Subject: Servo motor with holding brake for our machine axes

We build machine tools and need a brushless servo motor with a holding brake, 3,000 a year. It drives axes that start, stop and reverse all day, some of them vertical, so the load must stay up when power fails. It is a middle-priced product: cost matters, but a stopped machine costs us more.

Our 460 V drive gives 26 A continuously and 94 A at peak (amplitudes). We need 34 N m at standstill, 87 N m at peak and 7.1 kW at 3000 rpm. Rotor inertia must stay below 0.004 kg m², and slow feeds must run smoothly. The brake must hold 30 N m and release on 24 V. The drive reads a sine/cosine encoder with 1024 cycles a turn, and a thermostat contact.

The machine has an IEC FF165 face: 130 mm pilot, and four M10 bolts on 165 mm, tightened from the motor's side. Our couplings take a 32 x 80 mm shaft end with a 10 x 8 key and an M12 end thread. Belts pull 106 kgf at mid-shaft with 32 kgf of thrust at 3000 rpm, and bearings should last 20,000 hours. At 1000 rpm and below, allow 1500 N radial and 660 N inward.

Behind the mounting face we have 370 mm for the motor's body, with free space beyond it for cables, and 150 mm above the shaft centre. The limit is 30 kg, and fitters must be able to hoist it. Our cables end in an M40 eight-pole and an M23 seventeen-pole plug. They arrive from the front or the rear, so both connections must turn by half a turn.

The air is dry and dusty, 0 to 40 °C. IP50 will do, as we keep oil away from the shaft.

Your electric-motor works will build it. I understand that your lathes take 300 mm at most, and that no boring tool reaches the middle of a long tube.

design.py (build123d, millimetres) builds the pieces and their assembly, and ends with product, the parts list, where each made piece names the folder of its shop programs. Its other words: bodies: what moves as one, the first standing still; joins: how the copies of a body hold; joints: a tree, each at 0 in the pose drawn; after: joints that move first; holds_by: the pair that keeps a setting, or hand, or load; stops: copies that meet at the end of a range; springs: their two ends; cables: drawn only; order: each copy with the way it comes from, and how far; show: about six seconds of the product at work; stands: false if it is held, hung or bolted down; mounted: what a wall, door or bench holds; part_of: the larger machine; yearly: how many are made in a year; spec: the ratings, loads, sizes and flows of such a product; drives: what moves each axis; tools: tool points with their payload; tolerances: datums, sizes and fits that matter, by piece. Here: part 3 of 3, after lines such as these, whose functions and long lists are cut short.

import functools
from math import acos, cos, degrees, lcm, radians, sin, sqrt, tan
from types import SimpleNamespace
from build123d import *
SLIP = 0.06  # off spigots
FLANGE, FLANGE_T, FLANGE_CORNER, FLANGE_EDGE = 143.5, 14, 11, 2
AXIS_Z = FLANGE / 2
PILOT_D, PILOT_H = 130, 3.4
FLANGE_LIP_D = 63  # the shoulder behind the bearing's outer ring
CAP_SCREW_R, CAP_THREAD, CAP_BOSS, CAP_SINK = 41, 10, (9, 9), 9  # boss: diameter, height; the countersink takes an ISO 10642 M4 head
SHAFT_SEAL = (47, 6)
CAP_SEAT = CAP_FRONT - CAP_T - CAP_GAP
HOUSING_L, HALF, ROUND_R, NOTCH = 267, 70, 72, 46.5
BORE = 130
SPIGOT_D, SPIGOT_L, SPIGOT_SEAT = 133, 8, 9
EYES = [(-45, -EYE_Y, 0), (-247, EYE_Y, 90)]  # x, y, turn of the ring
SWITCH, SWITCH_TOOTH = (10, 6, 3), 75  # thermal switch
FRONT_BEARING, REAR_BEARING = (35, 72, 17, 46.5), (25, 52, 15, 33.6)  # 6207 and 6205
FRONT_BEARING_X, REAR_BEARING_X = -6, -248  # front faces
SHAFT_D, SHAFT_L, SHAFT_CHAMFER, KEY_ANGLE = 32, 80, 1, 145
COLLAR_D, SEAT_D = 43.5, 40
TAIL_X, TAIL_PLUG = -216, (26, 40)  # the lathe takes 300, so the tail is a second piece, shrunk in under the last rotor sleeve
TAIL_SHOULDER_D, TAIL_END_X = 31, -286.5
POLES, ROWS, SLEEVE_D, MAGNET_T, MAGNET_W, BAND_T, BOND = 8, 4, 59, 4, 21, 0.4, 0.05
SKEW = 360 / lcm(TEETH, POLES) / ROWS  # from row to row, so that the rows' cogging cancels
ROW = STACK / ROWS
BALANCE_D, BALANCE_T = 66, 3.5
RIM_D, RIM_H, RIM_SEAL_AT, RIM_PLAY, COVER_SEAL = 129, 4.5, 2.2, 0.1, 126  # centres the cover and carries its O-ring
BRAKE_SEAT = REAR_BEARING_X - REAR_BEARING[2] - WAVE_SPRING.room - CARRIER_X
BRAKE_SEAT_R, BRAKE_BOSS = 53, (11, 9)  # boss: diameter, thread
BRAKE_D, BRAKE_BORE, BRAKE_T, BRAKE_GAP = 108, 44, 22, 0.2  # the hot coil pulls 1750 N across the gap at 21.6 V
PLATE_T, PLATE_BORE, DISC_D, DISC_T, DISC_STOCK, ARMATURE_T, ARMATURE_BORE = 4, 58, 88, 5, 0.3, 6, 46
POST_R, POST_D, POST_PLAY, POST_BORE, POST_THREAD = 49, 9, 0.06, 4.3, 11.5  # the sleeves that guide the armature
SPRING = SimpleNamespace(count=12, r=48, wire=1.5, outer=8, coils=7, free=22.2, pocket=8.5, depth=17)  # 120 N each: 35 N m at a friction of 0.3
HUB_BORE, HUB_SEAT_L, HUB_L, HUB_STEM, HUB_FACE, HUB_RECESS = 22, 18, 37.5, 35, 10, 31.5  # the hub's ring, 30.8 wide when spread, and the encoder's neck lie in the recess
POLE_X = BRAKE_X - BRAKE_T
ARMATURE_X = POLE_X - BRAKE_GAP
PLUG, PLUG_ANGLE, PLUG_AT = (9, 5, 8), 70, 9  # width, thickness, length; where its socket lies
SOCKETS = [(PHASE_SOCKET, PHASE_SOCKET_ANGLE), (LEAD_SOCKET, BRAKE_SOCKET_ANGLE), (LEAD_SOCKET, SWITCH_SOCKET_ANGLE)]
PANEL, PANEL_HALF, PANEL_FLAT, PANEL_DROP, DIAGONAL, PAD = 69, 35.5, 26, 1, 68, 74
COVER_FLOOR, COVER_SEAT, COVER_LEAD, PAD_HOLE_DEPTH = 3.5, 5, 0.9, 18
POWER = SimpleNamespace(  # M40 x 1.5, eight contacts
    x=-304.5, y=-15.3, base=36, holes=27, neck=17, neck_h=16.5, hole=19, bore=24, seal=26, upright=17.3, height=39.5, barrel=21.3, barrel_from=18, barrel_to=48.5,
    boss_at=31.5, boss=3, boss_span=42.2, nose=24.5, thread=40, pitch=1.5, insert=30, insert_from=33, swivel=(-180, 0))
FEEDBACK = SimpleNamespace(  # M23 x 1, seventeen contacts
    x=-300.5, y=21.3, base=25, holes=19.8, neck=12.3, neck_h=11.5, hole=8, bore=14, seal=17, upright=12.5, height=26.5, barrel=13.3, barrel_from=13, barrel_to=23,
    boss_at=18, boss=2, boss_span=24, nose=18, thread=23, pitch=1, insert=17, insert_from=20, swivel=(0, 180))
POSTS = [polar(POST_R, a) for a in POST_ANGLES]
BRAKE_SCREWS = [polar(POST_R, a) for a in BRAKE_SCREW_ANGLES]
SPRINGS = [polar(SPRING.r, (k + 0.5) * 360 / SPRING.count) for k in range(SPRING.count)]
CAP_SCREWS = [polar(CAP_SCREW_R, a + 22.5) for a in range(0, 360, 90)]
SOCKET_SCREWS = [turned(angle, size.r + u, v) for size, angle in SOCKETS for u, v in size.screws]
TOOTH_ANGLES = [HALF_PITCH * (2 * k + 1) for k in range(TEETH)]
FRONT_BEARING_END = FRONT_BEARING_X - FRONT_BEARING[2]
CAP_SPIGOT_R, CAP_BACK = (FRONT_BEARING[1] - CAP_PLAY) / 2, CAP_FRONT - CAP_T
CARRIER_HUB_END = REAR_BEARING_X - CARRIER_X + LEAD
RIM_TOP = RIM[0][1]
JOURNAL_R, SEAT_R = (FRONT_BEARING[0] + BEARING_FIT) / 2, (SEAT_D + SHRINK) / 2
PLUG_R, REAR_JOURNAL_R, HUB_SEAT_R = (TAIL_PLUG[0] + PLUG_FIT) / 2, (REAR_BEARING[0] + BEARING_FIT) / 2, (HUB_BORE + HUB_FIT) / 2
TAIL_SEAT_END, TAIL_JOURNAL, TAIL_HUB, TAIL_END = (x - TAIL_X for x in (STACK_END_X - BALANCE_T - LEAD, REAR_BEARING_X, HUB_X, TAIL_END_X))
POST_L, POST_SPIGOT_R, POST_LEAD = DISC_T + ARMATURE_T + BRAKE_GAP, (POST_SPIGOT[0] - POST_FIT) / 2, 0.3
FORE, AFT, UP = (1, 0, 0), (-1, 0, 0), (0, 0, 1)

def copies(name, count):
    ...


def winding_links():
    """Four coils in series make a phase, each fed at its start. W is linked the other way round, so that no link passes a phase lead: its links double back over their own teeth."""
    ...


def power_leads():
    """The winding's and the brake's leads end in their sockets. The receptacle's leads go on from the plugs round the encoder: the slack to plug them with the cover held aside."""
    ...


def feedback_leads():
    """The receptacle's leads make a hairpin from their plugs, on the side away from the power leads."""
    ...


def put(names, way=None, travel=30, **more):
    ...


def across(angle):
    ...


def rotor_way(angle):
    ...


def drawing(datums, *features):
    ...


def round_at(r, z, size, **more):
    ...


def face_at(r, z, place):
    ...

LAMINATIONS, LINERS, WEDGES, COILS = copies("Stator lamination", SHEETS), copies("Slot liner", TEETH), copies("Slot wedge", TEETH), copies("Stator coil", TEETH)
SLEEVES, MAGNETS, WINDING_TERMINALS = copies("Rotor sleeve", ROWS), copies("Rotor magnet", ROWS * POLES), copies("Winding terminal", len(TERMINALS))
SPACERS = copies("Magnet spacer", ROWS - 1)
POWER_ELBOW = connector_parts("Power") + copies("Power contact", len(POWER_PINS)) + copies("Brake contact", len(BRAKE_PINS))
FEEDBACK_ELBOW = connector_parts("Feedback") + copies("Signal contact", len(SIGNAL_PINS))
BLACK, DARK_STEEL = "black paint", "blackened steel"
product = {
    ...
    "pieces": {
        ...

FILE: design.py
        "Cover screw, thread lock": {"bought": "ISO7380 M4x45", "finish": DARK_STEEL},
        "Cap screw, thread lock": {"bought": "ISO10642 M4x14", "finish": DARK_STEEL},
        "Plate screw, thread lock": {"bought": "ISO7380 M4x25"},
        "Brake screw, thread lock": {"bought": "ISO4762 M5x30"},
        "Encoder centre screw, thread lock": {"bought": "ISO4762 M5x45"},
        "Coupling screw, thread lock": {"bought": "ISO4762 M3x6"},
        "Socket screw": {"bought": "ISO4762 M3x6"},
        "Earth screw, thread lock": {"bought": "ISO4762 M4x8"},
        "Connector screw, thread lock": {"bought": "ISO4762 M3x8", "finish": DARK_STEEL},
    },
    "bodies": {
        "frame": ["Front flange-1", "Housing-1"],
        "rotor": [
            "Shaft-1", "Tail shaft-1", "Shaft key-1", *copies("Balance ring", 2), *SLEEVES, *MAGNETS, *SPACERS, "Rotor band-1", "Front bearing inner ring-1", "Shaft circlip-1",
            "Rear bearing inner ring-1", "Hub key-1", "Brake hub-1", "Hub circlip-1", "Friction disc-1", "Encoder shaft-1", "Encoder centre screw, thread lock-1"],
        # The friction disc also floats half the gap along the hub's teeth as the brake opens
        "armature": ["Brake armature-1"],
        "power elbow": POWER_ELBOW,
        "feedback elbow": FEEDBACK_ELBOW,
    },
    "joins": [
        *[[a, b, "glue"] for a, b in zip(LAMINATIONS, LAMINATIONS[1:])],  # bonding varnish
        *[[sheet, "Housing-1", "press"] for sheet in LAMINATIONS],  # shrunk on
        ["Stator ring-1", "Housing-1", "snap"],
        ["End insulator-1", LAMINATIONS[0], "glue"], ["End insulator-2", LAMINATIONS[-1], "glue"],  # this and the rest of the winding: trickle resin, which isn't drawn
        *[[coil, liner, "glue"] for coil, liner in zip(COILS, LINERS)],
        *[[coil, "End insulator-2", "glue"] for coil in COILS],
        *[[wedge, liner, "glue"] for wedge, liner in zip(WEDGES, LINERS)],
        *[[terminal, "End insulator-2", "glue"] for terminal in WINDING_TERMINALS],
        ["Thermal switch-1", COILS[TOOTH_ANGLES.index(SWITCH_TOOTH)], "glue"],
        ["Tail shaft-1", "Shaft-1", "press"], ["Balance ring-1", "Shaft-1", "press"], ["Balance ring-2", "Tail shaft-1", "press"],
        *[[sleeve, "Shaft-1", "press"] for sleeve in SLEEVES], [SLEEVES[-1], "Tail shaft-1", "press"],
        ["Balance ring-1", SLEEVES[0], "glue"], ["Balance ring-2", SLEEVES[-1], "glue"],
        *[[magnet, SLEEVES[k // POLES], "glue"] for k, magnet in enumerate(MAGNETS)],
        *[[spacer, sleeve, "glue"] for spacer, sleeve in zip(SPACERS, SLEEVES[1:])],
        *[["Rotor band-1", magnet, "glue"] for magnet in MAGNETS],
        ["Front bearing inner ring-1", "Shaft-1", "press"], ["Rear bearing inner ring-1", "Tail shaft-1", "press"],
        ["Shaft key-1", "Shaft-1", "press"], ["Brake hub-1", "Tail shaft-1", "press"],
        ["Shaft circlip-1", "Shaft-1", "snap"], ["Hub circlip-1", "Tail shaft-1", "snap"],
        ["Dowel-1", "Housing-1", "press"],
        ["Brake coil-1", "Brake body-1", "glue"],
        # Each plug holds by a small latch and comes out by hand
        ["Encoder plug-1", "Encoder body-1", "press"], ["Phase plug-1", "Phase socket-1", "press"], ["Lead plug-1", "Lead socket-1", "press"], ["Lead plug-2", "Lead socket-2", "press"],
        ["Power lead bush-1", "Rear cover-1", "glue"], ["Feedback lead bush-1", "Rear cover-1", "glue"],
        ["Warning label-1", "Housing-1", "glue"], ["Nameplate-1", "Housing-1", "glue"],
    ],
    "joints": [
        {"name": "shaft", "type": "hinge", "on": "frame", "moves": "rotor", "at": [FRONT_BEARING_X, 0, AXIS_Z], "axis": FORE, "after": {"brake": BRAKE_GAP}},
        {"name": "brake", "type": "slide", "on": "frame", "moves": "armature", "at": [ARMATURE_X, 0, AXIS_Z], "axis": FORE, "range": [0, BRAKE_GAP]},
        *[{"name": f"{name.lower()} swivel", "type": "hinge", "on": "frame", "moves": f"{name.lower()} elbow", "at": [s.x, s.y, AXIS_Z + PAD + s.neck_h], "axis": UP, "range": s.swivel,
           "holds_by": [f"{name} connector base-1", f"{name} connector elbow-1"]} for name, s in (("Power", POWER), ("Feedback", FEEDBACK))],
    ],
    "stops": [
        {"joint": "brake", "at": 0, "between": ["Brake armature-1", "Friction disc-1"]},
        {"joint": "brake", "at": BRAKE_GAP, "between": ["Brake armature-1", "Brake body-1"]},
    ],
    "springs": [
        {"copy": f"Brake spring-{k + 1}", "from": ["frame", [POLE_X + SPRING.depth, u, AXIS_Z + v]], "to": ["armature", [ARMATURE_X, u, AXIS_Z + v]]}
        for k, (u, v) in enumerate(SPRINGS)],
    "drives": [
        {"joint": "shaft", "by": [COILS[0], MAGNETS[0]], "rated": 34, "peak": 87, "speed": 3000 * 6, "brake": True},
    ],
    "tools": [{"on": "Shaft-1", "at": [SHAFT_L / 2, 0, AXIS_Z], "payload_kg": 106}],  # the radial pull that the shaft bears at 3000 rpm
    # Supply: all of it comes from the separate servo drive, which also holds the stop circuit and the brake's suppressor.
    #   Phases U, V, W: 460 V, 26 A lasting and 94 A peak (amplitudes); power contacts A, B, C, 4 mm2 leads, phase plug, winding terminals, twelve coils in star.
    #   Earth: power contact D, 4 mm2 lead, lug on the bearing carrier. Cover, housing and flange are screwed metal to metal on machined, unpainted faces,
    #     and so are the receptacles' shells to the cover; every seal is an O-ring in a groove.
    #   Brake: 24 V DC, 1.25 A from the drive's brake output; power contacts F and G, first lead plug, brake coil.
    #   Encoder: 9 V, 0.1 A on signal contacts 11 and 12; sine on 1 and 2, cosine on 3 and 4, data on 5 and 6; all through the encoder plug.
    #   Thermal switch: second lead plug, signal contacts 13 and 14, to the drive's thermostat input.
    "cables": [*winding_links(), *power_leads(), *feedback_leads()],
    # The stator's leads pass the carrier's windows as it goes on. The cover comes with its receptacles wired to the plugs and the earth lug, and is held aside while these go in
    "order": [
        {"group": "stator", "steps": [
            put(LAMINATIONS[0]), *[put(sheet, AFT, 2) for sheet in LAMINATIONS[1:]],
            put(LINERS, AFT, 210), put("End insulator-1", FORE), put("End insulator-2", AFT), put(WINDING_TERMINALS, AFT, 15),
            put(COILS, in_place="wound"), put(WEDGES, FORE, 230), put("Thermal switch-1", AFT, 15)]},
        {"group": "shell", "steps": [put("Housing-1"), put("Stator ring-1", in_place="opened")]},
        put("@stator"), put("@shell", FORE, 250),
        {"group": "rotor", "steps": [
            put("Shaft-1"), put("Tail shaft-1", AFT, 45), put("Balance ring-1", AFT, 260), *[put(sleeve, AFT, 260) for sleeve in SLEEVES], put(SPACERS, AFT, 170), put("Balance ring-2", AFT, 50),
            *[put(magnet, rotor_way(k // POLES * SKEW + k * 360 / POLES), 20) for k, magnet in enumerate(MAGNETS)], put("Rotor band-1", in_place="wound"),  # magnetised once the band is cured
            put(["Rear bearing inner ring-1", "Rear bearing outer ring-1"], AFT, 45), put("Hub key-1", rotor_way(90), 15), put("Brake hub-1", AFT), put("Hub circlip-1", AFT)]},
        {"group": "front end", "steps": [
            put("Front flange-1"), put(["Front bearing inner ring-1", "Front bearing outer ring-1"], FORE), put("Body seal-1", AFT, 15),
            put("@rotor", AFT, 110), put("Shaft circlip-1", FORE, 90), put("Bearing cap-1", FORE, 90), put(copies("Cap screw, thread lock", len(CAP_SCREWS)), FORE)]},
        put("@front end", FORE, 300), put(copies("Flange screw, thread lock", 8), FORE),
        put("Dowel-1", AFT, 15),
        {"group": "rear end", "steps": [put("Bearing carrier-1"), put("Body seal-2", FORE, 40), put("Cover seal-1", AFT, 15), put("Bearing O-ring-1", FORE, 15)]},
        put("@rear end", AFT, 60), put(copies("Carrier screw, thread lock", 8), AFT), put("Wave spring-1", AFT, 45),
        {"group": "brake", "steps": [  # pole face up; a plug centres the disc while the plate is drawn down
            put("Brake body-1"), put("Brake coil-1", AFT), put(copies("Brake spring", SPRING.count), AFT), put(copies("Brake sleeve", len(POSTS)), AFT),
            put("Brake armature-1", AFT), put("Friction disc-1", AFT), put("Brake plate-1", AFT), put(copies("Plate screw, thread lock", len(POSTS)), AFT)]},
        put("@brake", AFT, 45), put(copies("Brake screw, thread lock", len(BRAKE_SCREWS)), AFT, 50),
        put(["Phase socket-1", *copies("Lead socket", 2)], AFT), put(copies("Socket screw", len(SOCKET_SCREWS)), AFT),
        put(["Encoder body-1", "Encoder coupling-1", "Encoder shaft-1"], AFT, 35), put("Encoder centre screw, thread lock-1", AFT, 55), put(copies("Coupling screw, thread lock", 2), AFT),
        put("Encoder plug-1", across(PLUG_ANGLE), 15), *[put(plug, across(angle - 90), size.depth + 2) for plug, (size, angle) in zip(("Phase plug-1", "Lead plug-1", "Lead plug-2"), SOCKETS)],
        put("Earth lug-1", AFT), put("Earth screw, thread lock-1", AFT),
        {"group": "cover", "steps": [
            put("Rear cover-1"), put(["Power lead bush-1", "Feedback lead bush-1"], UP, 10),
            put("Feedback connector seal-1", UP, 10), put(["Feedback connector base-1", *FEEDBACK_ELBOW], UP), put(copies("Connector screw, thread lock", 8)[4:], UP, 45),
            put("Power connector seal-1", UP, 45), put(["Power connector base-1", *POWER_ELBOW], UP, 45), put(copies("Connector screw, thread lock", 8)[:4], UP, 65)]},
        put("@cover", AFT, 60), put(copies("Cover screw, thread lock", 8), AFT, 50),
        put(copies("Lifting eye", len(EYES)), UP), put("Warning label-1", (0, -1, 0), 10), put("Nameplate-1", (0, 1, 0), 10), put("Shaft key-1", rotor_way(90), 15),
    ],
    "show": [
        {"move": {"power swivel": -120, "feedback swivel": 120}, "seconds": 0.8},
        {"move": {"power swivel": 0, "feedback swivel": 0}, "seconds": 0.8},
        {"move": {"brake": BRAKE_GAP}, "seconds": 0.3},
        {"move": {"shaft": 90}, "seconds": 0.5},
        {"move": {"shaft": 180}, "seconds": 0.5},
        {"move": {"shaft": 1080}, "seconds": 1.8, "steady": True},
        {"move": {"shaft": 720}, "seconds": 1},
        {"move": {"brake": 0}, "seconds": 0.3},
    ],
    "tolerances": {
        # IEC 60072 asks j6 of the pilot and k6 of the shaft end; k6 begins 0.002 over the size drawn
        "Front flange": drawing(
            [[PILOT_D / 2 + 3, 0, 0], [PILOT_D / 2, 0, PILOT_H / 2]],
            round_at(PILOT_D / 2, PILOT_H / 2, [-0.011, 0.014]), round_at(FRONT_BEARING[1] / 2, FRONT_BEARING_END + 8, "JS7", position=0.025, ra=0.8),
            round_at((SPIGOT_D - SLIP) / 2, 2 - FLANGE_T - SPIGOT_L, "js7", position=0.04), face_at(SPIGOT_D / 2 + 2, -FLANGE_T, 0.05),
            face_at(FLANGE_LIP_D / 2 + 2, FRONT_BEARING_END, 0.03), face_at(CAP_SCREW_R, CAP_SEAT, 0.03)),

        "Bearing cap": drawing(
            [[CAP_SPIGOT_R - 2, 0, FRONT_BEARING_X], [CAP_SPIGOT_R, 0, CAP_BACK - 2]],
            round_at(CAP_SPIGOT_R, CAP_BACK - 2, "js7"), round_at(SHAFT_SEAL[0] / 2, 0, "H8", position=0.05), face_at(CAP_SCREW_R, CAP_BACK, 0.03)),
        "Housing": drawing(
            [[HALF - 1.5, 0, 0], [BORE / 2, 0, -HOUSING_L / 2]],
            round_at(BORE / 2, -HOUSING_L / 2, "JS7", ra=1.6), face_at(HALF - 1.5, -HOUSING_L, 0.1),
            *[round_at(SPIGOT_D / 2, z, "H7", position=0.05) for z in (-SPIGOT_SEAT / 2, SPIGOT_SEAT / 2 - HOUSING_L)]),
        "Bearing carrier": drawing(
            [[SPIGOT_D / 2 + 2, 0, 0], [(SPIGOT_D - SLIP) / 2, 0, SPIGOT_L - 2]],
            round_at((SPIGOT_D - SLIP) / 2, SPIGOT_L - 2, "js7"), round_at(REAR_BEARING[1] / 2, CARRIER_HUB_END - 3, "H7", position=0.025, ra=0.8),
            round_at((RIM_D - RIM_PLAY) / 2, RIM_TOP + 0.8, "js8"), face_at(BRAKE_SEAT_R - 10, BRAKE_SEAT, 0.05)),
        "Rear cover": drawing([[PANEL - 2, 0, 0], [RIM_D / 2, 0, -COVER_SEAT / 2]], round_at(RIM_D / 2, -COVER_SEAT / 2, "H8")),
        "Shaft": drawing(
            [[JOURNAL_R + 2, 0, FRONT_BEARING_END], [JOURNAL_R, 0, FRONT_BEARING_END + 8]],
            round_at(JOURNAL_R, FRONT_BEARING_END + 8, "js5", ra=0.4), round_at(SHAFT_D / 2, SHAFT_L / 2, [0, 0.018], position=0.02, ra=0.8),
            round_at(SEAT_R, TAIL_X / 2, "js6", position=0.02), round_at(TAIL_PLUG[0] / 2, TAIL_X + TAIL_PLUG[1] / 2, "H6", position=0.015), face_at(SEAT_R - 3, TAIL_X, 0.05)),
        "Tail shaft": drawing(
            [[SEAT_R - 3, 0, 0], [PLUG_R, 0, TAIL_PLUG[1] / 2]],
            round_at(PLUG_R, TAIL_PLUG[1] / 2, "js5"), round_at(SEAT_R, TAIL_SEAT_END / 2, "js6", position=0.01), round_at(REAR_JOURNAL_R, TAIL_JOURNAL - 8, "js5", position=0.01, ra=0.4),
            round_at(HUB_SEAT_R, TAIL_HUB - HUB_SEAT_L / 2, "js6", position=0.01), face_at(TAIL_SHOULDER_D / 2 - 1, TAIL_JOURNAL, 0.05), face_at(HUB_SEAT_R - 3, TAIL_END, 0.05)),
        "Rotor sleeve": drawing(
            [[SLEEVE_D / 2 - 4, 0, 0], [SEAT_D / 2, 0, -ROW / 2]],
            round_at(SEAT_D / 2, -ROW / 2, "H7"), round_at(SLEEVE_D / 2, -ROW / 2, "js8", position=0.02), face_at(SLEEVE_D / 2 - 4, -ROW, 0.03)),
        "Balance ring": drawing([[BALANCE_D / 2 - 4, 0, 0], [SEAT_D / 2, 0, -BALANCE_T / 2]], round_at(SEAT_D / 2, -BALANCE_T / 2, "H7")),
        "Brake hub": drawing([[HUB_STEM / 2 - 2, 0, 0], [-HUB_BORE / 2, 0, -HUB_SEAT_L / 2]], round_at(-HUB_BORE / 2, -HUB_SEAT_L / 2, "H7")),
        "Brake body": drawing([[BRAKE_BORE / 2 + 4, 0, -BRAKE_T], [BRAKE_D / 2, 0, 3 - BRAKE_T]], round_at(BRAKE_D / 2, 3 - BRAKE_T, "h8"), face_at(BRAKE_BORE / 2 + 4, 0, 0.05)),
        # The sleeves less disc and armature leave the brake's gap, within 0.05
        "Brake sleeve": drawing([[POST_D / 2 - 0.7, 0, 0], [POST_SPIGOT_R, 0, 1]], face_at(POST_D / 2 - 0.7, -POST_L, 0.02), round_at(POST_D / 2, -POST_L / 2, "h7")),
        "Friction disc": drawing([[DISC_D / 2 - 4, 0, 0]], face_at(DISC_D / 2 - 4, -DISC_T, 0.02)),
        "Brake armature": drawing([[DISC_D / 2 - 4, 0, 0]], face_at(DISC_D / 2 - 4, -ARMATURE_T, 0.01)),
    },
    "spec": {
        "grams": 25400, "size": [408, 149, 208], "volts": 460, "watts": 7100, "ip": 50, "rpm": 3000, "celsius": [0, 125],  # from the coldest room to the hottest housing
        "mates": [["Front flange-1", "PCD 165"]],
        "loads": [  # the greatest radial and axial loads, allowed at 1000 rpm, and the peak torque
            {"on": "Shaft-1", "newtons": 1500, "way": [0, 0, -1], "at": [SHAFT_L / 2, 0, AXIS_Z]},
            {"on": "Shaft-1", "newtons": 660, "way": AFT, "at": [SHAFT_L, 0, AXIS_Z]},
            {"joint": "shaft", "newton_metres": 87}],
    },
}
